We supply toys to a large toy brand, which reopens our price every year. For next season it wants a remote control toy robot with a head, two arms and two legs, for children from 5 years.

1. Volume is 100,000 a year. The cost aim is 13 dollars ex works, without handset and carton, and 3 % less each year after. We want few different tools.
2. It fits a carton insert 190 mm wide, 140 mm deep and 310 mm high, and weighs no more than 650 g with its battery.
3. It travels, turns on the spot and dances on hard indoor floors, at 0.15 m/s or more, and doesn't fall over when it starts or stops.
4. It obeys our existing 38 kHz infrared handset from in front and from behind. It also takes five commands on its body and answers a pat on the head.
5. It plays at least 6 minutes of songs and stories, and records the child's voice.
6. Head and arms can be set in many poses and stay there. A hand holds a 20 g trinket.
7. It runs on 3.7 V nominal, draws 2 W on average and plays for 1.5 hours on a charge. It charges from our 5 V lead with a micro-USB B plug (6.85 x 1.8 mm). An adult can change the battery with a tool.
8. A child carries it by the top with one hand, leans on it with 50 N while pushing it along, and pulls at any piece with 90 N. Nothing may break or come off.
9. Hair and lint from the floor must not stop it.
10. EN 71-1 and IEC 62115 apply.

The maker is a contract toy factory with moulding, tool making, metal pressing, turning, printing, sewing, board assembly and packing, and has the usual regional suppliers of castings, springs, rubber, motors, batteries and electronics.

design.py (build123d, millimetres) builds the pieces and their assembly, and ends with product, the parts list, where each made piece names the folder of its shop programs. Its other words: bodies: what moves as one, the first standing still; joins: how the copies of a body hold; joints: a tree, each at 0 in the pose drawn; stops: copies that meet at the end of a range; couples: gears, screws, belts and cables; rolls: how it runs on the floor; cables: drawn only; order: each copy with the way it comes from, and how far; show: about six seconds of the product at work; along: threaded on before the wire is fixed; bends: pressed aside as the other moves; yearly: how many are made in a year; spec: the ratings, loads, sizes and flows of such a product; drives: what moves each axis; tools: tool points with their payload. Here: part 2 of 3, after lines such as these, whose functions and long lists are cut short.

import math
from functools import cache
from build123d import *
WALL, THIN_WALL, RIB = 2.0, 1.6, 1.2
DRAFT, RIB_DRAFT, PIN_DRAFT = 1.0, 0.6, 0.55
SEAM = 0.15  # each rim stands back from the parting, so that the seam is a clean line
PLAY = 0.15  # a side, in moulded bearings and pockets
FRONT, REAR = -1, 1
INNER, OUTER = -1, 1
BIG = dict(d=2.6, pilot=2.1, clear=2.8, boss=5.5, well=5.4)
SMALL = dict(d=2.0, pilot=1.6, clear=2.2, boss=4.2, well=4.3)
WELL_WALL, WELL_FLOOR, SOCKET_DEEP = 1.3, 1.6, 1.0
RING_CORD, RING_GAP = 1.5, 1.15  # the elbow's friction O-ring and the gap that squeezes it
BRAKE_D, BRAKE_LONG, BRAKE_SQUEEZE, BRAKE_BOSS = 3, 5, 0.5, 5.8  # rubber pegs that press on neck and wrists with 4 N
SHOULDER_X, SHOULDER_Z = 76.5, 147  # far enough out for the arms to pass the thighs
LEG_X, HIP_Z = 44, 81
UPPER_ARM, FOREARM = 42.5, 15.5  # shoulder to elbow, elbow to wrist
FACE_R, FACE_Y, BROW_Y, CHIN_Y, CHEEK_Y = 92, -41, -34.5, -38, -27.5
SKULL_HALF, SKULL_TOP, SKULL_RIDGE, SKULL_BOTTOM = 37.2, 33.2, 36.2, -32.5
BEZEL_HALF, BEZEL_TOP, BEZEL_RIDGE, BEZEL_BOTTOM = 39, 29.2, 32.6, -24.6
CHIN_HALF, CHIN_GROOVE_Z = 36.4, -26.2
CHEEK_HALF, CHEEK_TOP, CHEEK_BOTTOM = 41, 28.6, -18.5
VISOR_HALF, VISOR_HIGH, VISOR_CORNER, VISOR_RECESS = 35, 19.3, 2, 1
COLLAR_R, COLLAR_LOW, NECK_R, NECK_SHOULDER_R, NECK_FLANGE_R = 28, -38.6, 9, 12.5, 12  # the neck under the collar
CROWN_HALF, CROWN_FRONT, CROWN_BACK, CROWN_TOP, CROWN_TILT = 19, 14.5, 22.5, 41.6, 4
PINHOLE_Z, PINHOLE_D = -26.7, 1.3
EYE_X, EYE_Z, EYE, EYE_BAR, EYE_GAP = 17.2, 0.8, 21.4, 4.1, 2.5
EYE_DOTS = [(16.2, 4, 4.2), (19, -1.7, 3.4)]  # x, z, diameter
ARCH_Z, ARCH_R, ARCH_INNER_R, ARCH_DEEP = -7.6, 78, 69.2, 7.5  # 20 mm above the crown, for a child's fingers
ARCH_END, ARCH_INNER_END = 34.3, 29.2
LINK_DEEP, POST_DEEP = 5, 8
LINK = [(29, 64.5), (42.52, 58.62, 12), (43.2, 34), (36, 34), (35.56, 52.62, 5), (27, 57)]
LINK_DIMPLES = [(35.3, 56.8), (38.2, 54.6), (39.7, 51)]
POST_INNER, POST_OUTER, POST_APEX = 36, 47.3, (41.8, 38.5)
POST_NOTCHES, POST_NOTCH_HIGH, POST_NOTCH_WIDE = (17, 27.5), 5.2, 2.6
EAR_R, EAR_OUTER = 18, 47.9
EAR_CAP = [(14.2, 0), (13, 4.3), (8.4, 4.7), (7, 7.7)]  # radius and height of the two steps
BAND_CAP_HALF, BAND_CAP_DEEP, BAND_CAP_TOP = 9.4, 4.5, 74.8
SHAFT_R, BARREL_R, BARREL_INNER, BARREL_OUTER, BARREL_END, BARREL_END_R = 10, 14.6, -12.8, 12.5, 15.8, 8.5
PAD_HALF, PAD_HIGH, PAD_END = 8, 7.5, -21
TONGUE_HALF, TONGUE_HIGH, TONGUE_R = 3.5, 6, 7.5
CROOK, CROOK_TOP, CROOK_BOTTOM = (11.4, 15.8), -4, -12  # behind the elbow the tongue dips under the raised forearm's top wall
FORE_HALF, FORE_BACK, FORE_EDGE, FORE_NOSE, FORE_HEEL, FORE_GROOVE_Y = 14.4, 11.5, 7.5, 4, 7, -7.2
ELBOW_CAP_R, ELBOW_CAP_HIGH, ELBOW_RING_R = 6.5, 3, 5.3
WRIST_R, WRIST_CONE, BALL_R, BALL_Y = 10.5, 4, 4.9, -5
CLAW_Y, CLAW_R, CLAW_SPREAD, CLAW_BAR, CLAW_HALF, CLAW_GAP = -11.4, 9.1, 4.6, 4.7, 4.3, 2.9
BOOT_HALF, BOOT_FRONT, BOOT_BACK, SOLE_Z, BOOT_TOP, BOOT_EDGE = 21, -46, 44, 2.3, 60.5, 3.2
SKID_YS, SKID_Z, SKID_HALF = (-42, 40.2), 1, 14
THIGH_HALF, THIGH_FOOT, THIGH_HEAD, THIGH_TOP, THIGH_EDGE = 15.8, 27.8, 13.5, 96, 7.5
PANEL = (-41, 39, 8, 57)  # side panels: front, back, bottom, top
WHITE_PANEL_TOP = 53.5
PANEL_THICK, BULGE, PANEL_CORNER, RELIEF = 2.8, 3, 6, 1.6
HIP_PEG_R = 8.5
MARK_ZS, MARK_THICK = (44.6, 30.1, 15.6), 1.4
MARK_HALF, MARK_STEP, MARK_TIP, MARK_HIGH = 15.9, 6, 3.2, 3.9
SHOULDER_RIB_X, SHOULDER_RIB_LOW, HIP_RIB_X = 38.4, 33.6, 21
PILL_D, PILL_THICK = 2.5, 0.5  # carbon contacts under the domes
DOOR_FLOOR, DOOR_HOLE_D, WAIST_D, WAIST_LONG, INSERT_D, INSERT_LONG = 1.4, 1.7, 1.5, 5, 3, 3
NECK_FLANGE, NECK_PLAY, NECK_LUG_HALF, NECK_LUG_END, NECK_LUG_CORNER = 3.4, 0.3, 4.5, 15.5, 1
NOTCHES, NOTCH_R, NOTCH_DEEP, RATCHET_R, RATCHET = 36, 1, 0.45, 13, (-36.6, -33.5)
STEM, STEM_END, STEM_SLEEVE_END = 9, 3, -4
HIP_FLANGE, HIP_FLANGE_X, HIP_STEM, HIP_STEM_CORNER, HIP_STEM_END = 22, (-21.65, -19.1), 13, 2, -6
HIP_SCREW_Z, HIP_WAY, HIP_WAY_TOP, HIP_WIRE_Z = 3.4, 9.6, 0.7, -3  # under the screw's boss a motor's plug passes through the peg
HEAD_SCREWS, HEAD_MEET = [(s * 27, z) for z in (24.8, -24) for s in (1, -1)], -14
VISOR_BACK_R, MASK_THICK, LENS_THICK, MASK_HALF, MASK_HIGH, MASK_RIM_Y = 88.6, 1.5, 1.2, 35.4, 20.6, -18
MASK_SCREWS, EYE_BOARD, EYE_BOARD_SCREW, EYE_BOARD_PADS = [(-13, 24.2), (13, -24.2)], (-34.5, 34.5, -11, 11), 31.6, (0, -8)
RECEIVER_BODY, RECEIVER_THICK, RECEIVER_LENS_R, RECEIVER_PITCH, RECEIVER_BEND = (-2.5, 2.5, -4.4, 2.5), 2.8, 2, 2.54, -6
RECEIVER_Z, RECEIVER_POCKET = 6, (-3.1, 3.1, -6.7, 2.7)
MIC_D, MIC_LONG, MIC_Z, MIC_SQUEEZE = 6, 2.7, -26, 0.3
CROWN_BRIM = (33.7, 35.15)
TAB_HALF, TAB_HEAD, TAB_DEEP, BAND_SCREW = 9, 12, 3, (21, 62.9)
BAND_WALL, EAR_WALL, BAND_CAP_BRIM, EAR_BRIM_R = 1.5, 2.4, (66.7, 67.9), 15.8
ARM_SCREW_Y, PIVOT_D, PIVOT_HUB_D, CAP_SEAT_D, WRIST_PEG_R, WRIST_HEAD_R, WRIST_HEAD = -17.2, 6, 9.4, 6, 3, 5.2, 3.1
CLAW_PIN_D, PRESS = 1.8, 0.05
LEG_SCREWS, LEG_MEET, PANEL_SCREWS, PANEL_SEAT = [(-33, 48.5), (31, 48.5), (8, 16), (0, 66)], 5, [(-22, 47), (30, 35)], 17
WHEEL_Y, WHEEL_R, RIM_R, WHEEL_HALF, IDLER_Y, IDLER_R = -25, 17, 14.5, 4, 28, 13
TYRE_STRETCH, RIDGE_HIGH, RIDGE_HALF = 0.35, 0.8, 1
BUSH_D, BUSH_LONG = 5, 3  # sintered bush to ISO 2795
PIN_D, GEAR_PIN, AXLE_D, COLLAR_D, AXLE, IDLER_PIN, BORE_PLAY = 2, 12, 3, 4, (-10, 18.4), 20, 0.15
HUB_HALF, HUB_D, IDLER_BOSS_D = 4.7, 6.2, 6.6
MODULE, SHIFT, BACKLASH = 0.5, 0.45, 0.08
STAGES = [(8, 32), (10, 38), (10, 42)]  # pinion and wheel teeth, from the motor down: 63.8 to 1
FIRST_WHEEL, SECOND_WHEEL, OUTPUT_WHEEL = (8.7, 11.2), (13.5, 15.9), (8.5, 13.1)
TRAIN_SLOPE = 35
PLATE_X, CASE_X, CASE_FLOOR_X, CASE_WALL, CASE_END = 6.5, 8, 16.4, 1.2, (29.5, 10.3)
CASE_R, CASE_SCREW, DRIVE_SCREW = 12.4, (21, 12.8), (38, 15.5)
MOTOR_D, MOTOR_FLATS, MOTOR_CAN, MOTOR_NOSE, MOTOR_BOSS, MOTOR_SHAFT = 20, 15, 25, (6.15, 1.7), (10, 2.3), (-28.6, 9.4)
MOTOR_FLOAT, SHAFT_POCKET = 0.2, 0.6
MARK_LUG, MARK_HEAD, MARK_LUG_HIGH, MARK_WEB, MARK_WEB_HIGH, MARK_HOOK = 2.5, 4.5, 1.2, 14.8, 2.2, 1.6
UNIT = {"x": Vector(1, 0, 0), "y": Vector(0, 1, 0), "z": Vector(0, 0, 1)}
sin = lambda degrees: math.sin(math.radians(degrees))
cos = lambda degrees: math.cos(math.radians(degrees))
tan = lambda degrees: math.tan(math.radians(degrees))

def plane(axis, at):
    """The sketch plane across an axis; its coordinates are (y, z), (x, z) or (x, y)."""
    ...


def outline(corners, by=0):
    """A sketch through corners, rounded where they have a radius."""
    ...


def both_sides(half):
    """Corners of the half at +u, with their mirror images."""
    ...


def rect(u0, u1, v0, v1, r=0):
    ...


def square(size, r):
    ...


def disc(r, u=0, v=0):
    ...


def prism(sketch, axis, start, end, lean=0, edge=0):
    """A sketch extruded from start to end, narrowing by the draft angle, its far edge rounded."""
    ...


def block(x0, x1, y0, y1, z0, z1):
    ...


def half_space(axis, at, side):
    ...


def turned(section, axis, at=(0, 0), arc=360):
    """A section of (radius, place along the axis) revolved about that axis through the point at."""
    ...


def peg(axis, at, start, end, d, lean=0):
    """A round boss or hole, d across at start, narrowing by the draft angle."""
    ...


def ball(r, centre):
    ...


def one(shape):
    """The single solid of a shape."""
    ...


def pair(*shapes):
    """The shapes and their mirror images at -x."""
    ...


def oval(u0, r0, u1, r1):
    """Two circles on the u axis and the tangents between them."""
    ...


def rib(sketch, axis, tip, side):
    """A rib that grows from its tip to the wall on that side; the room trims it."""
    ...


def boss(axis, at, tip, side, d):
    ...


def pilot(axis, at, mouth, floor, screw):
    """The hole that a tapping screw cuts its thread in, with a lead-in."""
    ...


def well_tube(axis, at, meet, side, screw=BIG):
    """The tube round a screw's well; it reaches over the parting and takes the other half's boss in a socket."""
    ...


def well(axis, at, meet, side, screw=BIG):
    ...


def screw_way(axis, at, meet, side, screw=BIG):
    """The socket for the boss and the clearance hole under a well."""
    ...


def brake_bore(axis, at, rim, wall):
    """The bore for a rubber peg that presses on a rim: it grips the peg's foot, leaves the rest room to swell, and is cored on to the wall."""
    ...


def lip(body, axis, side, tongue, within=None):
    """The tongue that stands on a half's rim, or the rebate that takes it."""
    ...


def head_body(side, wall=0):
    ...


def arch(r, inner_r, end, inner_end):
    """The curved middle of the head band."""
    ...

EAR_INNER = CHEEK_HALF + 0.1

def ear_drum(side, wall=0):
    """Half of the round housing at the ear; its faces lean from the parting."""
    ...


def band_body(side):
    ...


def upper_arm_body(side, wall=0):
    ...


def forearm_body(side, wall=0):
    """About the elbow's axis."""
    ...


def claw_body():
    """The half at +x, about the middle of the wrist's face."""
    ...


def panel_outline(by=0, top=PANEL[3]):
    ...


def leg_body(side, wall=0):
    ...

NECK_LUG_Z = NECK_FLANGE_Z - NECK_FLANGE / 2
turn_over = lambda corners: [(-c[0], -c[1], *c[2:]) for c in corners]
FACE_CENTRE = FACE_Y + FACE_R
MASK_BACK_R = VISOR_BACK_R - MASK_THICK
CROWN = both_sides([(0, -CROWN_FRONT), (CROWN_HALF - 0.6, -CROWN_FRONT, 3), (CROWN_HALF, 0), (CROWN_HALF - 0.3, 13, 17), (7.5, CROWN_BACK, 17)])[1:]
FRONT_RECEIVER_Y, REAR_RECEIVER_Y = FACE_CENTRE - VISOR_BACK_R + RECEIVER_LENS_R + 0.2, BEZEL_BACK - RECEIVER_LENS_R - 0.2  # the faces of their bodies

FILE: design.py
def receiver_outline(by=0):
    x0, x1, z0, z1 = RECEIVER_POCKET
    return Pos(0, RECEIVER_Z) * rect(x0 - by, x1 + by, z0 - by, z1 + by, by + 0.3)


def receiver_pocket(level, side):
    """A flat seat behind the window, with a wall that shades the receiver from the eyes' light."""
    return [rib(receiver_outline(0.5), "y", level, side), rib(receiver_outline(RIB).cut(receiver_outline()).face(), "y", level - side * RECEIVER_THICK, side)]


def receiver_window(level, side):
    """A funnel that leaves the lens 45 degrees of view all round."""
    r = RECEIVER_LENS_R + 0.15
    return turned([(0, level), (r, level), (r, level + side * 0.6), (r + 2, level + side * 2.6), (0, level + side * 2.6)], "y", (0, RECEIVER_Z))


def head_seam(by=0):
    """Where the head's seam has its tongue: not in the collar, and not at the ears, where the band's tabs bear on the full wall."""
    clear = TAB_HEAD + 1.5 + by
    return Sketch([rect(-50, 50, SKULL_BOTTOM + WALL + 1.5 + by, -clear), rect(-50, 50, clear, 60)])


def curved(sketch, outer_r, inner_r):
    """A front outline cut from a shell that is concentric with the face."""
    return prism(sketch, "y", FACE_Y - 2, -15) & prism(disc(outer_r, 0, FACE_CENTRE).cut(disc(inner_r, 0, FACE_CENTRE)).face(), "z", -30, 30)


def head_notches():
    """Where crown plate and head band pass the seam."""
    return [prism(outline(CROWN, -PLAY), "z", CROWN_BRIM[1] - 0.4, 50),
            *pair(block(CHEEK_HALF - 3, CHEEK_HALF + 1, -TAB_DEEP - 0.1, TAB_DEEP + 0.1, -TAB_HALF - 0.1, TAB_HALF + 0.1))]


def crown_shelves(side):
    return pair(rib(rect(CROWN_HALF + 0.4, 30, CROWN_BRIM[0] - 0.15 - RIB, CROWN_BRIM[0] - 0.15), "y", 0, side))


def cheek_ribs(side):
    """They stiffen the side walls above and below the band's tabs."""
    return pair(*(rib(rect(BEZEL_HALF - WALL + 0.4, CHEEK_HALF, s * (TAB_HEAD + 0.2), s * (TAB_HEAD + 0.2 + RIB)), "y", 0, side) for s in (1, -1)))


def post_ties(tip, side, d):
    """Ribs that tie the screw posts to the side walls, and the lower posts to the floor, boxing in its corners."""
    across = [rect(x + math.copysign(d / 2 - 0.4, x), math.copysign(CHEEK_HALF, x), z - RIB / 2, z + RIB / 2) for x, z in HEAD_SCREWS]
    down = [rect(x - RIB / 2, x + RIB / 2, SKULL_BOTTOM, z - d / 2 + 0.4) for x, z in HEAD_SCREWS if z < 0]
    return [rib(tie, "y", tip, side) for tie in across + down]


@cache
def head_recesses(side):
    if side == REAR:
        return [*(well("y", at, HEAD_MEET, REAR) for at in HEAD_SCREWS), receiver_window(REAR_RECEIVER_Y, REAR)]
    window = rect(-VISOR_HALF, VISOR_HALF, -VISOR_HIGH, VISOR_HIGH, VISOR_CORNER)
    groove = turned([(FACE_R - 0.5, CHIN_GROOVE_Z + 0.7), (FACE_R + 0.2, CHIN_GROOVE_Z),
                     (FACE_R + 0.2, CHIN_GROOVE_Z + 1.4), (FACE_R - 0.5, CHIN_GROOVE_Z + 1.1)], "z", (0, CHIN_Y + FACE_R))
    return [curved(window, FACE_R + 1, FACE_R - WALL - 0.1), peg("y", (0, PINHOLE_Z), CHIN_Y - 1, CHIN_Y + WALL + 0.6, PINHOLE_D), groove & half_space("y", -20, FRONT)]


MIC_Y = CHIN_Y + WALL + 0.5


def make_head_front():
    inside = [*crown_shelves(FRONT), *cheek_ribs(FRONT), *post_ties(HEAD_MEET - 2, FRONT, BIG["boss"]),
              *(boss("y", at, HEAD_MEET, FRONT, BIG["boss"]) for at in HEAD_SCREWS),
              *(boss("y", at, MASK_RIM_Y - MASK_THICK, FRONT, SMALL["boss"]) for at in MASK_SCREWS),
              rib(outline(both_sides([(MIC_D / 2 + RIB, SKULL_BOTTOM), (MIC_D / 2 + RIB, MIC_Z + MIC_D / 2 + RIB, 4)])), "y", MIC_Y + MIC_LONG, FRONT)]
    with BuildPart() as piece:
        add(head_body(FRONT))
        add(head_body(FRONT, WALL).cut(*inside), mode=Mode.SUBTRACT)
        add(lip(head_body, "y", FRONT, False, head_seam()), mode=Mode.SUBTRACT)
        add(head_notches() + head_recesses(FRONT), mode=Mode.SUBTRACT)
        add([pilot("y", at, HEAD_MEET, -32, BIG) for at in HEAD_SCREWS] + [pilot("y", at, MASK_RIM_Y - MASK_THICK, -35, SMALL) for at in MASK_SCREWS], mode=Mode.SUBTRACT)
        add(peg("y", (0, MIC_Z), MIC_Y, MIC_Y + MIC_LONG + 0.1, MIC_D - MIC_SQUEEZE), mode=Mode.SUBTRACT)
    return piece.part


def make_head_rear():
    tubes = [well_tube("y", at, HEAD_MEET, REAR) for at in HEAD_SCREWS]
    inside = [*tubes, *crown_shelves(REAR), *cheek_ribs(REAR), *post_ties(SEAM + 0.2, REAR, BIG["well"] + 2 * WELL_WALL), *receiver_pocket(REAR_RECEIVER_Y, REAR)]
    high = NECK_FLANGE / 2 - 0.15
    lug = outline(both_sides([(NECK_LUG_HALF + 0.1, NECK_R), (NECK_LUG_HALF, NECK_LUG_END, NECK_LUG_CORNER)]))
    with BuildPart() as piece:
        add(head_body(REAR))
        add(prism(lug, "z", NECK_LUG_Z - 2, NECK_LUG_Z + 2) & prism(rect(-9, 9, NECK_LUG_Z - high, NECK_LUG_Z + high), "y", NECK_R, 20, RIB_DRAFT))  # the neck's stop
        add(head_body(REAR, WALL).cut(*inside), mode=Mode.SUBTRACT)
        add(lip(head_body, "y", REAR, True, head_seam(0.2)) + [t & half_space("y", 1, FRONT) for t in tubes])
        add(head_notches() + head_recesses(REAR), mode=Mode.SUBTRACT)
        add([screw_way("y", at, HEAD_MEET, REAR) for at in HEAD_SCREWS], mode=Mode.SUBTRACT)
    return piece.part


def make_visor():
    with BuildPart() as piece:
        add(curved(rect(-VISOR_HALF + PLAY, VISOR_HALF - PLAY, -VISOR_HIGH + PLAY, VISOR_HIGH - PLAY, VISOR_CORNER), FACE_R - VISOR_RECESS, VISOR_BACK_R))
        add(curved(rect(-VISOR_HALF - 0.8, VISOR_HALF + 0.8, -VISOR_HIGH - 1.4, VISOR_HIGH + 1.4, 3), FACE_R - WALL, VISOR_BACK_R))
    return piece.part


def eye_marks(by=0):
    """The left eye: two brackets and two dots."""
    h, inner = EYE / 2, EYE / 2 - EYE_BAR
    bracket = both_sides([(h, h, 0.6), (h, EYE_GAP / 2, 0.6), (inner, EYE_GAP / 2, 0.6), (inner, inner)])
    return [Pos(EYE_X, EYE_Z) * outline(c, by) for c in (bracket, turn_over(bracket))] + [disc(d / 2 - by, x, z) for x, z, d in EYE_DOTS]


def mask_body(wall=0):
    walls = prism(rect(wall - MASK_HALF, MASK_HALF - wall, wall - MASK_HIGH, MASK_HIGH - wall, 3.5 - wall), "y", MASK_RIM_Y, FACE_Y, DRAFT)
    return one(walls & prism(disc(VISOR_BACK_R - wall, 0, FACE_CENTRE), "z", -30, 30))


def mask_windows():
    through = lambda mark: curved(mark, VISOR_BACK_R + 1, MASK_BACK_R - 0.1)
    return [*pair(*map(through, eye_marks())), receiver_window(FRONT_RECEIVER_Y, FRONT)]


def make_eye_mask():
    """A black box behind the smoked visor, pierced by the eyes and by the front receiver's window; it clamps the visor and carries the eye board."""
    posts = pair(rib(rect(EYE_BOARD_SCREW - 2.1, MASK_HALF, EYE_Z - 2.1, EYE_Z + 2.1, 1.5), "y", MASK_RIM_Y, FRONT))
    with BuildPart() as piece:
        add(mask_body())
        for x, z in MASK_SCREWS:
            s = math.copysign(1, z)
            ear = outline([(x - 5, s * (MASK_HIGH - 1)), (x + 5, s * (MASK_HIGH - 1)), (x + 5, z + s * 2.3, 2), (x - 5, z + s * 2.3, 2)])
            extrude(plane("y", MASK_RIM_Y) * ear, amount=MASK_THICK, dir=-UNIT["y"])
        add(mask_body(MASK_THICK).cut(*posts, *receiver_pocket(FRONT_RECEIVER_Y, FRONT)), mode=Mode.SUBTRACT)
        add(mask_windows() + [peg("y", at, MASK_RIM_Y - 3, MASK_RIM_Y + 1, SMALL["clear"]) for at in MASK_SCREWS], mode=Mode.SUBTRACT)
        add(pair(pilot("y", (EYE_BOARD_SCREW, EYE_Z), MASK_RIM_Y, -29, SMALL)), mode=Mode.SUBTRACT)
    return piece.part


def make_eye_lens():
    """A frosted plate whose raised marks fill the mask's eyes; the eye board holds it down by two blades."""
    half = EYE_X + EYE / 2 + 0.9
    with BuildPart() as piece:
        add(curved(rect(-half, half, EYE_Z - EYE / 2 - 1.5, EYE_Z + EYE / 2 + 1.5, 1.5), MASK_BACK_R, MASK_BACK_R - LENS_THICK))
        add(pair(*(curved(mark, VISOR_BACK_R - 0.2, MASK_BACK_R - 0.5) for mark in eye_marks(0.1))))
        blade = prism(rect(6, 7, EYE_Z - 4, EYE_Z + 8), "y", MASK_RIM_Y - 0.05, FACE_Y, -RIB_DRAFT) & prism(disc(MASK_BACK_R - 0.5, 0, FACE_CENTRE), "z", -30, 30)
        add(pair(blade))
        add(prism(receiver_outline(RIB + PLAY), "y", FACE_Y, MASK_RIM_Y), mode=Mode.SUBTRACT)
    return piece.part


def crown_body(wall=0):
    top = Plane((0, 0, CROWN_TOP - wall), x_dir=(1, 0, 0), z_dir=(0, -sin(CROWN_TILT), cos(CROWN_TILT)))
    with BuildPart() as body:
        add(prism(outline(CROWN, wall), "z", CROWN_BRIM[0], 50, DRAFT))
        split(bisect_by=top, keep=Keep.BOTTOM)
        if not wall:
            fillet(body.faces().sort_by(Axis.Z)[-1].edges(), 0.9)
    return body.solid()


def make_crown_plate():
    """The touch pad, with the whorl of a fingertip."""
    whorl = Plane((0, -3, CROWN_TOP - 3 * tan(CROWN_TILT)), x_dir=(1, 0, 0), z_dir=(0, -sin(CROWN_TILT), cos(CROWN_TILT)))
    with BuildPart() as piece:
        add(crown_body())
        extrude(plane("z", CROWN_BRIM[0]) * rect(-CROWN_HALF - 2.3, CROWN_HALF + 2.3, -8, 8, 1), amount=CROWN_BRIM[1] - CROWN_BRIM[0])
        add(crown_body(THIN_WALL), mode=Mode.SUBTRACT)
        add([whorl * turned([(r, -0.25), (r + 0.5, 0.1), (r - 0.5, 0.1)], "z") for r in (1.2, 2.6, 4, 5.4)], mode=Mode.SUBTRACT)
    return piece.part


POST_ROOM = [(39, 31), (42.7, 31), (42.7, 19.5), (45.8, 19.5), (45.8, 34.8), (41.8, 36.8), (39, 35)]


@cache
def band_recesses(side):
    dimples = [turned([(0, side * (LINK_DEEP - 0.7)), (0.7, side * (LINK_DEEP - 0.6)), (1.4, side * (LINK_DEEP + 0.1)), (0, side * (LINK_DEEP + 0.1))], "y", at)
               for at in LINK_DIMPLES]
    notches = [prism(rect(POST_OUTER - POST_NOTCH_WIDE, POST_OUTER + 1, z, z + POST_NOTCH_HIGH), "y", side * (POST_DEEP - 2.6), side * (POST_DEEP + 1), -DRAFT)
               for z in POST_NOTCHES]
    return pair(*dimples, *notches, *([well("y", BAND_SCREW, 0, REAR, SMALL)] if side == REAR else []))


def band_half(side):
    """Arch, links, posts and ear drums in one; T-tabs at the ears are trapped in the head's seam."""
    x, z = BAND_SCREW
    web = 2.1 if side == FRONT else 3.4
    webs = pair(rib(rect(x - web, x + web, z - 6, z + 6), "y", 0, side)) + [rib(rect(-12.5, 12.5, BAND_CAP_BRIM[0] - 0.1 - RIB, BAND_CAP_BRIM[0] - 0.1), "y", 0, side)]
    arch_room = prism(arch(ARCH_R - BAND_WALL, ARCH_INNER_R + BAND_WALL, ARCH_END - 2.6, ARCH_INNER_END - 0.8), "y", 0, side * (ARCH_DEEP - BAND_WALL), DRAFT)
    inner = CHEEK_HALF - WALL - PLAY
    tab = [(EAR_INNER + 1, TAB_HALF), (inner, TAB_HALF), (inner, TAB_HEAD), (inner - 1.8, TAB_HEAD)]
    with BuildPart() as piece:
        add(band_body(side))
        add(pair(prism(outline(tab + [(u, -v) for u, v in tab[::-1]]), "y", 0, side * TAB_DEEP)))
        add(arch_room.cut(*webs), mode=Mode.SUBTRACT)
        add(pair(prism(outline(LINK, BAND_WALL), "y", 0, side * (LINK_DEEP - 1.8), DRAFT) & half_space("x", ARCH_END + 0.4, 1),
                 prism(outline(POST_ROOM), "y", 0, side * (POST_DEEP - 3.8), DRAFT), ear_drum(side, BAND_WALL)), mode=Mode.SUBTRACT)
        add(pair(peg("x", (0, 0), EAR_OUTER - 3, EAR_OUTER + 1, 2 * (EAR_CAP[0][0] + PLAY))), mode=Mode.SUBTRACT)
        add(prism(rect(-BAND_CAP_HALF - 0.1, BAND_CAP_HALF + 0.1, -BAND_CAP_DEEP - 0.1, BAND_CAP_DEEP + 0.1, 2), "z", BAND_CAP_BRIM[1], 80), mode=Mode.SUBTRACT)
        add(band_recesses(side), mode=Mode.SUBTRACT)
        add(pair(pilot("y", BAND_SCREW, 0, 1.3 - ARCH_DEEP, SMALL) if side == FRONT else peg("y", BAND_SCREW, -1, 3, SMALL["clear"])), mode=Mode.SUBTRACT)
    return piece.part


def make_band_front():
    return band_half(FRONT)


def make_band_rear():
    return band_half(REAR)


def make_band_cap():
    low, brim = BAND_CAP_BRIM
    levels = [(low, 0, 0), (brim + 3.4, 0.1, 0.1), (BAND_CAP_TOP, 2, 0.7)]  # height, and how far the ends and the sides stand back
    with BuildPart() as piece:
        loft([plane("z", z) * rect(end - BAND_CAP_HALF, BAND_CAP_HALF - end, side - BAND_CAP_DEEP, BAND_CAP_DEEP - side, 2) for z, end, side in levels], ruled=True)
        fillet(piece.faces().sort_by(Axis.Z)[-1].edges(), 1.4)
        extrude(plane("z", low) * rect(-BAND_CAP_HALF - 1.8, BAND_CAP_HALF + 1.8, -3, 3, 0.5), amount=brim - low)
        add(prism(rect(-BAND_CAP_HALF + 1.6, BAND_CAP_HALF - 1.6, -BAND_CAP_DEEP + 1.5, BAND_CAP_DEEP - 1.5, 1), "z", low, BAND_CAP_TOP - 2, 7), mode=Mode.SUBTRACT)
        add(prism(rect(-2.8, 2.8, -1.2, 1.2, 0.4), "z", BAND_CAP_TOP + 0.1, BAND_CAP_TOP - 0.7, 5), mode=Mode.SUBTRACT)
    return piece.part


EAR_BRIM = (EAR_INNER + EAR_WALL + 0.25 - EAR_OUTER, -BAND_WALL - 0.25)


def make_ear_cap():
    """x from the face of the ear drum."""
    (r0, _), (r1, h1), (r2, h2), (r3, h3) = EAR_CAP
    low, high = EAR_BRIM
    with BuildPart() as piece:
        add(turned([(0, h3), (r3, h3, 0.8), (r2, h2, 0.4), (r1, h1, 0.9), (r0, 0), (r0, high), (EAR_BRIM_R, high), (EAR_BRIM_R, high - 1.4), (r0 + 0.1, high - 1.4), (r0, low),
                    (r0 - 1.5, low), (r0 - 1.7, 0), (r1 - 1.2, h1 - 1.5), (r2 - 1, h2 - 1.5), (r3 - 1, h3 - 1.5), (0, h3 - 1.5)], "x"))
    return piece.part


# ================================================================ arms
SHAFT_INNER_END = SHOULDER_RIB_X - 0.7 - SHOULDER_X
PIVOT_END = TONGUE_HALF + RING_GAP
BARREL_SEAM = rect(-9, 20, -20, 20)
WRIST_BRAKE = (WALL + PLAY + WRIST_HEAD / 2 - FOREARM, 0)


def stem_outline(by=0):
    return square(STEM + 2 * by, 1 + by)


def make_shoulder_shaft():
    """Tube with a ratchet flange and a square stem that the arm is screwed to; it turns without end."""
    inner, outer = RATCHET
    with BuildSketch() as ratchet:
        Circle(RATCHET_R)
        with PolarLocations(RATCHET_R - NOTCH_DEEP + NOTCH_R, NOTCHES, 180 / NOTCHES):
            Circle(NOTCH_R, mode=Mode.SUBTRACT)
    with BuildPart() as piece:
        extrude(plane("x", inner) * ratchet.face(), amount=outer - inner - 0.1)
        add([peg("x", (0, 0), inner, SHAFT_INNER_END, 2 * SHAFT_R, DRAFT), peg("x", (0, 0), outer - 0.1, BARREL_INNER, 2 * SHAFT_R, DRAFT)])
        add(prism(stem_outline(), "x", BARREL_INNER, STEM_END + SOCKET_DEEP, RIB_DRAFT, 0.4))
        add(shaft_room() + [screw_way("x", (0, 0), STEM_END, INNER)], mode=Mode.SUBTRACT)
    return piece.part


def shaft_room():
    return [peg("x", (0, 0), SHAFT_INNER_END, BARREL_INNER - WALL, 2 * (SHAFT_R - WALL), DRAFT), peg("x", (0, 0), STEM_END - WELL_FLOOR, BARREL_INNER - 3, BIG["well"], -RIB_DRAFT)]


def upper_arm_recesses(side):
    if side == OUTER:
        return []
    return [well("x", (ARM_SCREW_Y, 0), 0, INNER, SMALL), prism(stem_outline(0.06), "x", BARREL_INNER - 0.5, STEM_SLEEVE_END, RIB_DRAFT)]


@cache
def upper_arm_half(side):
    """The halves are screwed and cemented, so that the tongue bends as one bar."""
    web = rib(rect(PAD_END, ARM_SCREW_Y + (2.1 if side == OUTER else 3.4), -2.2 - 1.2 * (side == INNER), 2.2 + 1.2 * (side == INNER), 1.5), "x", 0, side)
    inside = [web, boss("x", (0, 0), STEM_END, OUTER, BIG["boss"]) if side == OUTER else rib(stem_outline(1.3), "x", STEM_SLEEVE_END, INNER)]
    with BuildPart() as piece:
        add(upper_arm_body(side))
        add(upper_arm_body(side, WALL).cut(*inside), mode=Mode.SUBTRACT)
        add(peg("x", (-UPPER_ARM, 0), -5, 5, PIVOT_D + 0.4), mode=Mode.SUBTRACT)
        if side == INNER:
            add(lip(upper_arm_body, "x", side, True, BARREL_SEAM.moved(Pos(0.3, 0))))
            add(upper_arm_recesses(side) + [peg("x", (ARM_SCREW_Y, 0), 1, -3, SMALL["clear"])], mode=Mode.SUBTRACT)
        else:
            add(lip(upper_arm_body, "x", side, False, BARREL_SEAM), mode=Mode.SUBTRACT)
            add([pilot("x", (0, 0), STEM_END, BARREL_END - 1.6, BIG), pilot("x", (ARM_SCREW_Y, 0), 0, PAD_HALF - 1.6, SMALL)], mode=Mode.SUBTRACT)
    return piece.part


def make_upper_arm_inner():
    return upper_arm_half(INNER)


def make_upper_arm_outer():
    return upper_arm_half(OUTER)


def make_right_upper_arm_inner():
    return mirror(upper_arm_half(INNER), Plane.YZ)


def make_right_upper_arm_outer():
    return mirror(upper_arm_half(OUTER), Plane.YZ)


@cache
def forearm_recesses(side):
    groove = block(side * SEAM, side * 20, FORE_GROOVE_Y - 0.3, FORE_GROOVE_Y + 0.3, -20, 20).cut(forearm_body(side, 0.3))
    if side == INNER:
        return [groove]
    return [groove, well("x", (0, 0), PIVOT_END, OUTER), peg("x", (0, 0), FORE_HALF - 3, FORE_HALF + 1, CAP_SEAT_D)]


def forearm_seam(clear):
    """Where the forearm's seam has its tongue: not under the groove."""
    return Sketch([rect(-30, FORE_GROOVE_Y - clear, -30, 30), rect(FORE_GROOVE_Y + clear, 30, -30, 30)])


def forearm_slot(side):
    """The slot for the upper arm's tongue runs over the heel, up to the strip; its ends stop the elbow straight and raised."""
    top, low, blunt = 0.02 - CROOK_TOP, CROOK_BOTTOM - 0.02, FORE_BACK - 3
    return prism(outline([(top, low), (blunt, low), (blunt, -20), (20, -20), (20, 20), (top, 20)]), "x", -side * 2, side * (TONGUE_HALF + 0.2))


@cache
def forearm_half(side):
    if side == INNER:
        inside = [boss("x", (0, 0), PIVOT_END, INNER, PIVOT_D)]
        inside += [rib(Rot(0, 0, a) * rect(-6, 6, -RIB / 2, RIB / 2), "x", -TONGUE_HALF, INNER) for a in (0, 90)]
        inside += [rib(rect(-FOREARM, WRIST_BRAKE[0] + WRIST_HEAD / 2, -0.8, 0.8), "x", -WRIST_HEAD_R - 0.05, INNER)]  # backs the wrist against its brake
    else:
        inside = [boss("x", (0, 0), PIVOT_END, OUTER, PIVOT_HUB_D), boss("x", WRIST_BRAKE, WRIST_HEAD_R + 0.5, OUTER, BRAKE_BOSS)]
    with BuildPart() as piece:
        add(forearm_body(side))
        add(prism(rect(1.8, 3.8, FORE_HALF - 1, FORE_HALF + 0.5, 0.45), "x", side * SEAM, side * 8, DRAFT))  # strip on the top
        if side == INNER:
            add(turned([(ELBOW_RING_R - 1.8, 0.5 - FORE_HALF), (ELBOW_RING_R + 0.2, 0.5 - FORE_HALF),
                        (ELBOW_RING_R - 0.2, -FORE_HALF - 0.8), (ELBOW_RING_R - 1.4, -FORE_HALF - 0.8)], "x"))
        add(forearm_body(side, WALL).cut(*inside), mode=Mode.SUBTRACT)
        add(lip(forearm_body, "x", side, side == INNER, forearm_seam(1.2 if side == INNER else 1)), mode=Mode.ADD if side == INNER else Mode.SUBTRACT)
        add(forearm_slot(side).cut(prism(rect(-8, 8, -8, 8), "x", -9, 9)), mode=Mode.SUBTRACT)
        add([peg("y", (0, 0), -FOREARM - 1, -FOREARM + 3, 2 * (WRIST_PEG_R + PLAY))] + forearm_recesses(side), mode=Mode.SUBTRACT)
        if side == INNER:
            add(inside[0] & half_space("x", -1, OUTER))
            add(pilot("x", (0, 0), PIVOT_END, WALL - FORE_HALF, BIG), mode=Mode.SUBTRACT)
        else:
            add([peg("x", (0, 0), 0, FORE_HALF, BIG["clear"]), brake_bore("x", WRIST_BRAKE, WRIST_HEAD_R, FORE_HALF - WALL - 0.3)], mode=Mode.SUBTRACT)
    return piece.part


def make_left_forearm_inner():
    return forearm_half(INNER)


def make_left_forearm_outer():
    return forearm_half(OUTER)


def make_right_forearm_inner():
    return mirror(forearm_half(INNER), Plane.YZ)


def make_right_forearm_outer():
    return mirror(forearm_half(OUTER), Plane.YZ)


def make_elbow_cap():
    """Cemented into the elbow screw's well; x from the forearm's side."""
    r, spigot = ELBOW_CAP_R, (CAP_SEAT_D - 0.05) / 2
    with BuildPart() as piece:
        add(turned([(0, ELBOW_CAP_HIGH), (r - 1.3, ELBOW_CAP_HIGH, 0.6), (r - 0.1, ELBOW_CAP_HIGH - 1.2, 0.6), (r, 0), (r - 1.1, 0), (r - 1.3, 1.3), (spigot, 1.4),
                    (spigot, -2.4), (spigot - 0.3, -2.8), (spigot - 1.2, -2.8), (spigot - 1.3, 1.4), (0, 1.4)], "x"))
    return piece.part

def make_claw_half():
    """Two like halves make a claw: each has a pin in its upper jaw and a socket in its lower."""
    mid, head = CLAW_R - CLAW_BAR / 2, WALL + PLAY
    ring = lambda r: rect(CLAW_Y - r, CLAW_Y + r, -CLAW_SPREAD - r, CLAW_SPREAD + r, r)
    pins = [(CLAW_Y, s * (CLAW_SPREAD + mid)) for s in (1, -1)]
    channel = ring(mid + 1).cut(ring(mid - 1), rect(CLAW_Y - 20, CLAW_Y, -CLAW_GAP - 1.4, CLAW_GAP + 1.4), rect(CLAW_Y - 2, CLAW_Y + 2, -20, 20))
    with BuildPart() as piece:
        add(claw_body())
        add(turned([(0, -1), (WRIST_PEG_R, -1), (WRIST_PEG_R, head - 0.05), (WRIST_HEAD_R, head + 0.07), (WRIST_HEAD_R, head + WRIST_HEAD), (0, head + WRIST_HEAD + 0.1)], "y")
            & half_space("x", 0, 1))
        add([prism(face, "x", 0, CLAW_HALF - 1.5, DRAFT) for face in channel.faces()] + [peg("x", (BALL_Y, 0), 0, 3, 4.4, 5)], mode=Mode.SUBTRACT)
        add(peg("x", pins[0], 0, -2, CLAW_PIN_D))
        add(peg("x", pins[1], 0, 2.6, CLAW_PIN_D + 0.05), mode=Mode.SUBTRACT)
    return piece.part


# ================================================================ legs and drives
CENTRES = [MODULE * (pinion + wheel) / 2 for pinion, wheel in STAGES]
SECOND_GEAR_AT, FIRST_GEAR_AT, MOTOR_AT = CENTRES[2], CENTRES[2] + CENTRES[1], sum(CENTRES)  # from the axle, along the train
RATIOS = [wheel / pinion for pinion, wheel in STAGES]
RATIO = math.prod(RATIOS)
BULGE_X = WALL - BOOT_HALF - BULGE  # the inner wall of the boot
CASE_PAD_X = BOOT_HALF - WALL - 0.1
GEAR_ENDS = (CASE_X + PLAY, CASE_FLOOR_X - PLAY)
CASE_TOP_X, AXLE_PAD_D = CASE_FLOOR_X + CASE_WALL, 5.6
BUSH_X = -HUB_HALF - 0.3


def on_train(along, across=0):
    """(y, z) in the boot of a place on the gear train."""
    return (WHEEL_Y + along * cos(TRAIN_SLOPE) - across * sin(TRAIN_SLOPE), WHEEL_R + along * sin(TRAIN_SLOPE) + across * cos(TRAIN_SLOPE))


DRIVE_SCREWS = [on_train(DRIVE_SCREW[0], s * DRIVE_SCREW[1]) for s in (1, -1)]


def track_pattern():
    """The relief on both sides of a boot: a track round three wheels, under rows of bars; the white panel lacks the top row."""
    track = lambda by: rect(PANEL[0] + 4.5 + by, PANEL[1] - 4.5 - by, PANEL[2] + 2.2 + by, 39.5 - by, 5.5 - by)
    wheels = [disc(r, y, z).cut(disc(r - 2, y, z)).face() for y, z, r in ((-24, 25, 8), (-4.5, 28, 6), (22.5, 23, 7))]
    bars = [rect(y0, y1, z - 1, z + 1, 0.9) for y0, y1, z in ((-16, -4, 44), (0, 24, 44), (-26, 24, 52.5))]
    return [track(0).cut(track(2.2)).face(), *wheels, *bars]


def leg_notches(side):
    """Openings in the sole for the wheels, and in the front seam for the lugs and webs of the lightning marks."""
    sole = [prism(rect(y - half, y + half, 0, SOLE_Z + WALL + 1), "x", -side * 2, side * (WHEEL_HALF + 1), DRAFT) for y, half in ((WHEEL_Y, 12.8), (IDLER_Y, 10.7))]
    lugs = [block(-MARK_LUG - 0.1, MARK_LUG + 0.1, BOOT_FRONT - 1, BOOT_FRONT + 3, z - MARK_WEB_HIGH - 0.25, z + MARK_WEB_HIGH + 0.25) for z in MARK_ZS]
    webs = [prism(rect(BOOT_FRONT - 1, BOOT_FRONT + 3, z - side * 0.25, z + side * (MARK_WEB_HIGH + 0.25)), "x", -side * 2, side * (MARK_WEB + 0.1), RIB_DRAFT) for z in MARK_ZS]
    return sole + lugs + webs


def hip_way():
    return rect(-HIP_WAY / 2, HIP_WAY / 2, -HIP_WAY / 2, HIP_WAY_TOP, 1)


@cache
def leg_recesses(side):
    if side == OUTER:
        return [peg("x", at, PANEL_SEAT, BOOT_HALF + 1, SMALL["boss"] + 0.3, -DRAFT) for at in PANEL_SCREWS]
    socket = Pos(0, HIP_Z) * square(HIP_STEM + 0.12, HIP_STEM_CORNER + 0.06)
    return [*(well("x", at, LEG_MEET, INNER) for at in LEG_SCREWS), prism(socket, "x", -THIGH_HALF - 1, HIP_STEM_END, RIB_DRAFT)]


def axle_seat(at, tip, side, d):
    """A boss for a wheel's axle, on a web that stands on the sole and runs on above it."""
    y, z = at
    return [boss("x", at, tip, side, d), rib(rect(y - RIB / 2, y + RIB / 2, 0, z + 10), "x", side * (WHEEL_HALF + 1.4), side)]


@cache
def leg_half(side):
    idler, pin_end, motor = (IDLER_Y, IDLER_R), side * (IDLER_PIN / 2 + 0.3), on_train(MOTOR_AT)
    wall_x = BULGE_X if side == INNER else BOOT_HALF - WALL
    inside = [*axle_seat(idler, side * (HUB_HALF + 0.2), side, IDLER_BOSS_D), rib(rect(IDLER_Y, BOOT_BACK, IDLER_R - RIB / 2, IDLER_R + RIB / 2), "x", side * (WHEEL_HALF + 1.6), side)]
    r = (AXLE_D + BORE_PLAY) / 2
    holes = [turned([(0, side * HUB_HALF), (r + 0.4, side * HUB_HALF), (r, side * (HUB_HALF + 0.6)), (r - 0.05, pin_end), (r - 0.35, pin_end), (r - 0.45, wall_x), (0, wall_x)], "x", idler)]
    relief = [prism(outline([(y - 1.5, SOLE_Z + 1.2), (y - 0.9, SKID_Z, 0.7), (y + 0.9, SKID_Z, 0.7), (y + 1.5, SOLE_Z + 1.2)]), "x", side * SEAM, side * SKID_HALF, RIB_DRAFT)
              for y in SKID_YS]
    if side == INNER:
        tubes = [well_tube("x", at, LEG_MEET, INNER) for at in LEG_SCREWS]
        r = MOTOR_BOSS[0] / 2 + PLAY
        can_end = PLATE_X - MOTOR_CAN - MOTOR_FLOAT
        motor_ring = turned([(r, BULGE_X - 1), (r + 0.05, can_end - 0.4), (r + 0.4, can_end), (r + 1.3, can_end), (r + 1.4, BULGE_X - 1)], "x", motor)
        sleeve_end = HIP_STEM_END + WELL_FLOOR
        inside += [*tubes, *axle_seat(on_train(0), BUSH_X, INNER, BUSH_D + 2.8), motor_ring,
                   rib(Pos(0, HIP_Z) * square(HIP_STEM + 2 * THIN_WALL, HIP_STEM_CORNER + THIN_WALL), "x", sleeve_end, INNER),
                   *(rib(Pos(0, HIP_Z) * tie, "x", HIP_STEM_END, INNER) for tie in (rect(-25, 25, -RIB / 2, RIB / 2), rect(-RIB / 2, RIB / 2, 0, 20)))]
        r, floor = (BUSH_D - PRESS) / 2, BUSH_X - BUSH_LONG
        bush_seat = [(0, BUSH_X), (r + 0.3, BUSH_X), (r, BUSH_X - 0.3), (r, floor), (r - 0.4, floor), (r - 0.6, BULGE_X), (0, BULGE_X)]
        holes += [turned(bush_seat, "x", on_train(0)), *(screw_way("x", at, LEG_MEET, INNER) for at in LEG_SCREWS), peg("x", motor, BULGE_X + 0.1, BULGE_X - SHAFT_POCKET, 4.4, 30),
                  prism(Pos(0, HIP_Z) * hip_way(), "x", sleeve_end + 1, HIP_STEM_END - 1), peg("x", (0, HIP_Z + HIP_SCREW_Z), sleeve_end + 1, HIP_STEM_END - 1, BIG["clear"])]
        relief += [prism(face, "x", 0.5 - BOOT_HALF - BULGE, -BOOT_HALF - BULGE - RELIEF, 5) for face in track_pattern()]
    else:
        r = AXLE_PAD_D / 2 + 0.1
        pad_ring = turned([(r, BOOT_HALF), (r, CASE_TOP_X + 0.4), (r + 0.3, CASE_TOP_X + 0.1), (r + 1.4, CASE_TOP_X + 0.1), (r + 1.5, BOOT_HALF)], "x", on_train(0))
        inside += [*(boss("x", at, LEG_MEET, OUTER, BIG["boss"]) for at in LEG_SCREWS), *(boss("x", at, CASE_X, OUTER, SMALL["boss"]) for at in DRIVE_SCREWS),
                   *(boss("x", at, PANEL_SEAT - WELL_FLOOR, OUTER, SMALL["boss"] + 3) for at in PANEL_SCREWS), pad_ring]
        holes += [*(pilot("x", at, LEG_MEET, wall_x if at[1] < BOOT_TOP else THIGH_HALF - WALL, BIG) for at in LEG_SCREWS),
                  *(pilot("x", at, CASE_X, wall_x, SMALL) for at in DRIVE_SCREWS), *(peg("x", at, 10, BOOT_HALF, SMALL["clear"]) for at in PANEL_SCREWS)]
        relief += [peg("x", (0, HIP_Z + 4.5), THIGH_HALF - 1, THIGH_HALF + 1.2, 6, 10)]
        relief += [prism(rect(-9, 9, z - 1, z + 1, 0.9), "x", THIGH_HALF - 0.5, THIGH_HALF + 0.9, 5) for z in (HIP_Z - 4, HIP_Z - 10.5)]
    with BuildPart() as piece:
        add(leg_body(side))
        add(relief)
        add(leg_body(side, WALL).cut(*inside), mode=Mode.SUBTRACT)
        if side == INNER:
            add(lip(leg_body, "x", side, True) + [t & half_space("x", -1, OUTER) for t in tubes])
        else:
            add(lip(leg_body, "x", side, False), mode=Mode.SUBTRACT)
        add(leg_notches(side) + leg_recesses(side) + holes, mode=Mode.SUBTRACT)
    return piece.part


def make_left_leg_inner():
    return leg_half(INNER)


def make_left_leg_outer():
    return leg_half(OUTER)


def make_right_leg_inner():
    return mirror(leg_half(INNER), Plane.YZ)


def make_right_leg_outer():
    return mirror(leg_half(OUTER), Plane.YZ)


@cache
def make_left_boot_panel():
    top = BOOT_HALF + PANEL_THICK
    with BuildPart() as piece:
        add(prism(panel_outline(0, WHITE_PANEL_TOP), "x", BOOT_HALF, top, DRAFT, 1.2))
        add(prism(panel_outline(THIN_WALL, WHITE_PANEL_TOP), "x", BOOT_HALF, top - 1.8, DRAFT), mode=Mode.SUBTRACT)
        add([peg("x", at, PANEL_SEAT, top - 1, SMALL["boss"], -RIB_DRAFT) for at in PANEL_SCREWS])
        add([prism(face, "x", top + 0.1, top - 0.4, 20) for face in track_pattern()[:-1]], mode=Mode.SUBTRACT)
        add([pilot("x", at, PANEL_SEAT, top - 1.6, SMALL) for at in PANEL_SCREWS], mode=Mode.SUBTRACT)
    return piece.part


def make_right_boot_panel():
    return mirror(make_left_boot_panel(), Plane.YZ)


@cache
def make_left_lightning_mark():
    """A flash with a T-lug in the boot's seam, and behind each wing a web that hooks under the wall at its tip; y from the boot's front."""
    flash = [(MARK_HALF, -0.2, 0.3), (MARK_HALF, MARK_TIP, 0.5), (-MARK_STEP, MARK_HIGH, 0.5), (-MARK_STEP, 0.6)]
    lug = both_sides([(MARK_LUG, -0.5), (MARK_LUG, WALL + 0.1), (MARK_HEAD, WALL + 0.1), (MARK_HEAD, WALL + 1.3)])
    section = [(0, 0), (-0.05, 4.5), (0.1 - MARK_THICK, 4.5), (-MARK_THICK, 0), (0.1 - MARK_THICK, -4.5), (-0.05, -4.5)]
    wall_y = WALL + (MARK_WEB + MARK_HOOK) * tan(DRAFT) + 0.05
    web = [(0, -0.5), (MARK_WEB, -0.5), (MARK_WEB, wall_y), (MARK_WEB + MARK_HOOK, wall_y), (MARK_WEB + MARK_HOOK, wall_y + MARK_HOOK, 0.5),
           (MARK_WEB - 2, wall_y + MARK_HOOK, 0.5), (MARK_WEB - 3.5, WALL - 0.2), (0, WALL - 0.2)]
    with BuildPart() as piece:
        extrude(plane("y", 1) * outline(flash + turn_over(flash)), amount=4, dir=-UNIT["y"])
        extrude(plane("x", -20) * outline(section), amount=40, dir=UNIT["x"], mode=Mode.INTERSECT)
        extrude(outline(lug), amount=MARK_LUG_HIGH, both=True)
        for turn in (0, 180):
            add(Rot(0, turn, 0) * prism(outline(web), "z", 0, MARK_WEB_HIGH))
    return piece.part


def make_right_lightning_mark():
    return mirror(make_left_lightning_mark(), Plane.YZ)


HIP_PEG_END = HIP_RIB_X - 0.3 - LEG_X


def hip_peg_room():
    step = -THIGH_HALF - WALL
    post = prism(rect(-2.6, 2.6, HIP_WAY_TOP + 0.1, 9, 2.5), "x", HIP_STEM_END, step - 0.1, RIB_DRAFT)
    way = prism(square(HIP_WAY, 2), "x", HIP_STEM_END, step - 0.1, -RIB_DRAFT)
    return [peg("x", (0, 0), HIP_PEG_END, step, 2 * (HIP_PEG_R - WALL), RIB_DRAFT), one(way.cut(post))]


def make_hip_peg():
    """Square in the torso and square in the thigh's sleeve, so that the wheels stay parallel; the motor's lead passes through it with its plug on."""
    inner, outer = HIP_FLANGE_X
    with BuildPart() as piece:
        add(turned([(0, HIP_PEG_END), (HIP_PEG_R, HIP_PEG_END), (HIP_PEG_R, outer), (HIP_PEG_R - 0.1, -THIGH_HALF), (0, -THIGH_HALF)], "x"))
        extrude(plane("x", inner) * square(HIP_FLANGE, 1.5), amount=outer - inner)
        add(prism(square(HIP_STEM, HIP_STEM_CORNER), "x", -THIGH_HALF, HIP_STEM_END, RIB_DRAFT, 0.5))
        add(hip_peg_room() + [pilot("x", (0, HIP_SCREW_Z), HIP_STEM_END, -THIGH_HALF, BIG)], mode=Mode.SUBTRACT)
    return piece.part


def teeth(count, shift, phase=0, addendum=1):
    """A spur gear's outline, 20 degrees; with phase 0 a tooth points along the train."""
    pitch_r = MODULE * count / 2
    base, tip, root = pitch_r * cos(20), pitch_r + MODULE * (addendum + shift), pitch_r - MODULE * (1.25 - shift)
    involute = lambda r: math.tan(a := math.acos(min(base / r, 1))) - a
    half = lambda r: (MODULE * (math.pi / 2 + 2 * shift * tan(20)) - BACKLASH / 2) / (2 * pitch_r) + involute(pitch_r) - involute(r)
    start, edges = max(base, root), []
    for k in range(count):
        at = lambda r, s, n=k: Vector(r * math.cos(a := 2 * math.pi * (n + phase) / count + s * half(r)), r * math.sin(a))
        for s in (-1, 1):
            edges.append(Edge.make_three_point_arc(at(start, s), at((start + tip) / 2, s), at(tip, s)))
            if start > root:
                edges.append(Edge.make_line(at(root, s), at(start, s)))
        edges += [Edge.make_line(at(tip, -1), at(tip, 1)), Edge.make_line(at(root, 1), at(root, -1, k + 1))]
    return Face(Wire(edges))


pinion_teeth = lambda stage: teeth(STAGES[stage][0], SHIFT, 0, 0.8)
wheel_teeth = lambda stage: teeth(STAGES[stage][1], -SHIFT, 0.5)
PINION = (FIRST_WHEEL[0] - 0.2, PLATE_X + MOTOR_SHAFT[1])


def bore(start, end, d):
    """A bore along x with a lead-in at both ends."""
    return turned([(0, start), (d / 2 + 0.15, start), (d / 2, start + 0.3), (d / 2, end - 0.3), (d / 2 + 0.15, end), (0, end)], "x")


def make_motor_pinion():
    """Pressed on by a flat punch, which stops on the end of the motor's shaft."""
    with BuildPart() as piece:
        extrude(plane("x", PINION[0]) * pinion_teeth(0), amount=PINION[1] - PINION[0], dir=UNIT["x"])
        add(bore(*PINION, PIN_D - PRESS), mode=Mode.SUBTRACT)
    return piece.part


def compound_gear(stage, faces, hub_end, pinion_end):
    """A wheel with a short hub on one face, and the next stage's pinion on the other."""
    hub_face, pinion_face = faces if hub_end < pinion_end else faces[::-1]
    with BuildPart() as piece:
        extrude(plane("x", faces[0]) * wheel_teeth(stage), amount=faces[1] - faces[0], dir=UNIT["x"])
        extrude(plane("x", pinion_face) * pinion_teeth(stage + 1), amount=pinion_end - pinion_face, dir=UNIT["x"])
        add(peg("x", (0, 0), hub_end, hub_face, 4.4))
        add(bore(*GEAR_ENDS, PIN_D + 0.1), mode=Mode.SUBTRACT)
    return piece.part


def make_first_gear():
    return compound_gear(0, FIRST_WHEEL, *GEAR_ENDS)


def make_second_gear():
    return compound_gear(1, SECOND_WHEEL, *GEAR_ENDS[::-1])


def output_gear_dish(side):
    """The recess between hub and rim, on one side of the web."""
    face, web = OUTPUT_WHEEL[side == OUTER], sum(OUTPUT_WHEEL) / 2 + side * 0.9
    return turned([(HUB_D / 2, face), (HUB_D / 2 + 0.1, web, 0.4), (8, web, 0.4), (8.1, face)], "x")


def make_output_gear():
    """Its teeth bear 0.4 N m from a child who leans on the robot and pushes it, at 50 MPa."""
    with BuildPart() as piece:
        extrude(plane("x", OUTPUT_WHEEL[0]) * wheel_teeth(2), amount=OUTPUT_WHEEL[1] - OUTPUT_WHEEL[0], dir=UNIT["x"])
        add([peg("x", (0, 0), OUTPUT_WHEEL[0], GEAR_ENDS[0], HUB_D), peg("x", (0, 0), OUTPUT_WHEEL[1], GEAR_ENDS[1], HUB_D - 0.6, DRAFT)])
        add([output_gear_dish(INNER), output_gear_dish(OUTER), bore(*GEAR_ENDS, AXLE_D - PRESS)], mode=Mode.SUBTRACT)
    return piece.part


def axle_profile():
    r, collar = AXLE_D / 2, COLLAR_D / 2
    return [(0, AXLE[0]), (r - 0.3, AXLE[0]), (r, AXLE[0] + 0.5), (r, HUB_HALF), (collar - 0.1, HUB_HALF), (collar, HUB_HALF + 0.2),
            (collar, GEAR_ENDS[0] - 0.2), (collar - 0.1, GEAR_ENDS[0]), (r, GEAR_ENDS[0]), (r, AXLE[1] - 0.5), (r - 0.3, AXLE[1]), (0, AXLE[1])]


def make_drive_axle():
    """Knurled under the wheel and under the output gear; both are pressed up to the collar, which runs in the motor plate."""
    with BuildPart() as piece:
        add(turned(axle_profile(), "x"))
    return piece.part


def spoked(rim, bore_d):
    """Hub, web and rim; rim gives the tread's half from its edge to its middle."""
    inner = rim[0][0] - THIN_WALL
    half = [(bore_d / 2, HUB_HALF - 0.3), (bore_d / 2 + 0.15, HUB_HALF), (HUB_D / 2, HUB_HALF), (HUB_D / 2 + 0.15, 0.8, 0.5), (inner - 0.1, 0.8, 0.5), (inner, WHEEL_HALF), *rim]
    with BuildPart() as piece:
        add(turned(half + [(c[0], -c[1], *c[2:]) for c in half[::-1] if c[1]], "x"))
    return piece.part


def rim_ridge(r):
    """Half the section of the rim's ridge, or of the tyre's groove, on a seat of that radius."""
    return [(r, RIDGE_HALF), (r + RIDGE_HIGH, RIDGE_HALF - 0.2, 0.3)]


def make_drive_wheel():
    return spoked([(RIM_R - 0.3, WHEEL_HALF), (RIM_R, WHEEL_HALF - 1), *rim_ridge(RIM_R)], AXLE_D - PRESS)


def make_idler_wheel():
    return spoked([(IDLER_R - 0.5, WHEEL_HALF, 0.6), (IDLER_R, 0)], AXLE_D + BORE_PLAY)


def make_tyre():
    """Stretched over the rim and its ridge."""
    half = [*rim_ridge(RIM_R - TYRE_STRETCH)[::-1], (RIM_R - TYRE_STRETCH, WHEEL_HALF), (WHEEL_R - 0.4, WHEEL_HALF, 0.8), (WHEEL_R, 1.5)]
    with BuildPart() as piece:
        add(turned(half + [(c[0], -c[1], *c[2:]) for c in half[::-1]], "x"))
    return piece.part


CASE_SCREWS = [(CASE_SCREW[0], s * CASE_SCREW[1]) for s in (1, -1)]
PINS, PIN_START = (FIRST_GEAR_AT, SECOND_GEAR_AT), CASE_PAD_X - 1 - GEAR_PIN


def case_outline(by=0):
    return oval(0, CASE_R - by, CASE_END[0], CASE_END[1] - by)


def make_gear_case():
    """The cup round the gears; y runs along the train from the axle, so one case serves both boots.

    The axle's bore goes right through, so that an anvil backs the axle while the wheel is pressed on.
    """
    with BuildPart() as piece:
        add(prism(case_outline(), "x", CASE_X, CASE_TOP_X, RIB_DRAFT, 1.3))
        add([prism(rect(y - 2.1, y + 2.1, z - math.copysign(3, z), z + math.copysign(2.1, z), 2), "x", CASE_X, CASE_TOP_X - 3, RIB_DRAFT) for y, z in CASE_SCREWS])
        add([peg("x", (y, 0), CASE_TOP_X - 0.5, CASE_PAD_X, 4.5 if y else AXLE_PAD_D, DRAFT) for y in (0, *PINS)])
        add(prism(case_outline(CASE_WALL), "x", CASE_X, CASE_FLOOR_X, RIB_DRAFT), mode=Mode.SUBTRACT)
        add([peg("x", (y, 0), CASE_X, PIN_START + GEAR_PIN + 0.05, PIN_D + 0.05) for y in PINS] + [peg("x", (0, 0), CASE_X, CASE_PAD_X, AXLE_D + BORE_PLAY)], mode=Mode.SUBTRACT)
        add([pilot("x", at, CASE_X, CASE_TOP_X - 4.2, SMALL) for at in CASE_SCREWS], mode=Mode.SUBTRACT)
    return piece.part


def motor_outline(by=0):
    return (disc(MOTOR_D / 2 + by) & rect(-MOTOR_FLATS / 2 - by, MOTOR_FLATS / 2 + by, -20, 20)).face()


def make_motor_plate():
    """The lid of the gear case, with the motor's sleeve and the ears that are screwed to the boot."""
    ears = [(DRIVE_SCREW[0], s * DRIVE_SCREW[1]) for s in (1, -1)]
    plate = oval(0, CASE_R, MOTOR_AT, CASE_R + 0.6).fuse(*(rect(y - 3, y + 3, 0, z + math.copysign(3, z), 2.9) for y, z in ears + CASE_SCREWS))
    sleeve = Pos(MOTOR_AT, 0) * motor_outline(1.5).cut(motor_outline(0.05)).face()
    with BuildPart() as piece:
        extrude(plane("x", PLATE_X) * plate.face(), amount=CASE_X - PLATE_X, dir=UNIT["x"])
        add(prism(sleeve, "x", PLATE_X, PLATE_X - 10, RIB_DRAFT))
        add([peg("x", (y, 0), PLATE_X, PIN_START - 1, 4.5, DRAFT) for y in PINS])
        add([peg("x", (y, 0), PIN_START - 0.05, CASE_FLOOR_X, PIN_D + 0.05) for y in PINS], mode=Mode.SUBTRACT)
        holes = [((0, 0), COLLAR_D + BORE_PLAY), ((MOTOR_AT, 0), MOTOR_NOSE[0] + 0.1), *((at, SMALL["clear"]) for at in ears + CASE_SCREWS)]
        add([peg("x", at, PLATE_X - 0.5, CASE_X + 0.5, d) for at, d in holes], mode=Mode.SUBTRACT)
    return piece.part


# ================================================================ bought parts
@cache
def make_screw(d, length):
    """Pan-head tapping screw with a cross recess."""
    with BuildPart() as piece:
        add(turned([(0, -length), (0.1 * d, -length), (d / 2, 0.8 * d - length), (d / 2, 0), (0.95 * d, 0), (0.95 * d, 0.48 * d), (0.64 * d, 0.83 * d), (0, 0.83 * d)], "z"))
        add([prism(Rot(0, 0, a) * rect(-0.45 * d, 0.45 * d, -0.09 * d, 0.09 * d), "z", 0.45 * d, d) for a in (0, 90)], mode=Mode.SUBTRACT)
    return piece.part


def make_door_screw():
    """Pan-head M2 screw, threaded only at its tip."""
    r, waist, tip = SMALL["d"] / 2, WAIST_D / 2, -WAIST_LONG - INSERT_LONG
    with BuildPart() as piece:
        add(turned([(0, tip), (waist, tip), (r, tip + 0.25), (r, -WAIST_LONG), (waist, -WAIST_LONG), (waist, 0), (1.9, 0), (1.9, 0.8), (1.2, 1.6), (0, 1.6)], "z"))
        add([prism(Rot(0, 0, a) * rect(-0.9, 0.9, -0.2, 0.2), "z", 0.8, 2) for a in (0, 90)], mode=Mode.SUBTRACT)
    return piece.part


def make_door_insert():
    with BuildPart() as piece:
        add(peg("z", (0, 0), 0, -INSERT_LONG, INSERT_D))
        Hole(SMALL["d"] / 2)
    return piece.part


def make_pin(d, length):
    r, end = d / 2, d / 10
    with BuildPart() as piece:
        add(turned([(0, 0), (r - end, 0), (r, end), (r, length - end), (r - end, length), (0, length)], "z"))
    return piece.part


def make_brake_peg():
    with BuildPart() as piece:
        add(peg("z", (0, 0), 0, BRAKE_LONG, BRAKE_D))
    return piece.part


def make_key_pill():
    with BuildPart() as piece:
        add(peg("y", (0, 0), 0, PILL_THICK, PILL_D))
    return piece.part


def make_receiver(legs):
    """y from the body's face, the lens toward -y; the three legs are bent back and cropped at that length."""
    middle = RECEIVER_THICK / 2
    leg = outline([(middle - 0.2, RECEIVER_BODY[2] + 0.5), (middle - 0.2, RECEIVER_BEND - 0.2, 0.7), (legs, RECEIVER_BEND - 0.2), (legs, RECEIVER_BEND + 0.2),
                   (middle + 0.2, RECEIVER_BEND + 0.2, 0.3), (middle + 0.2, RECEIVER_BODY[2] + 0.5)])
    with BuildPart() as piece:
        add(prism(rect(*RECEIVER_BODY), "y", 0, RECEIVER_THICK))
        add(ball(RECEIVER_LENS_R, (0, 0, 0)))
        add([prism(leg, "x", k * RECEIVER_PITCH - 0.25, k * RECEIVER_PITCH + 0.25) for k in (-1, 0, 1)])
    return piece.part


def make_axle_bush():
    with BuildPart() as piece:
        add(peg("x", (0, 0), 0, -BUSH_LONG, BUSH_D))
        chamfer(piece.edges().filter_by(GeomType.CIRCLE), 0.2)
        add(bore(-BUSH_LONG, 0, AXLE_D + 0.04), mode=Mode.SUBTRACT)
    return piece.part


def make_o_ring(bore_d):
    with BuildPart() as piece:
        Torus((bore_d + RING_CORD) / 2, RING_CORD / 2)
    return piece.part
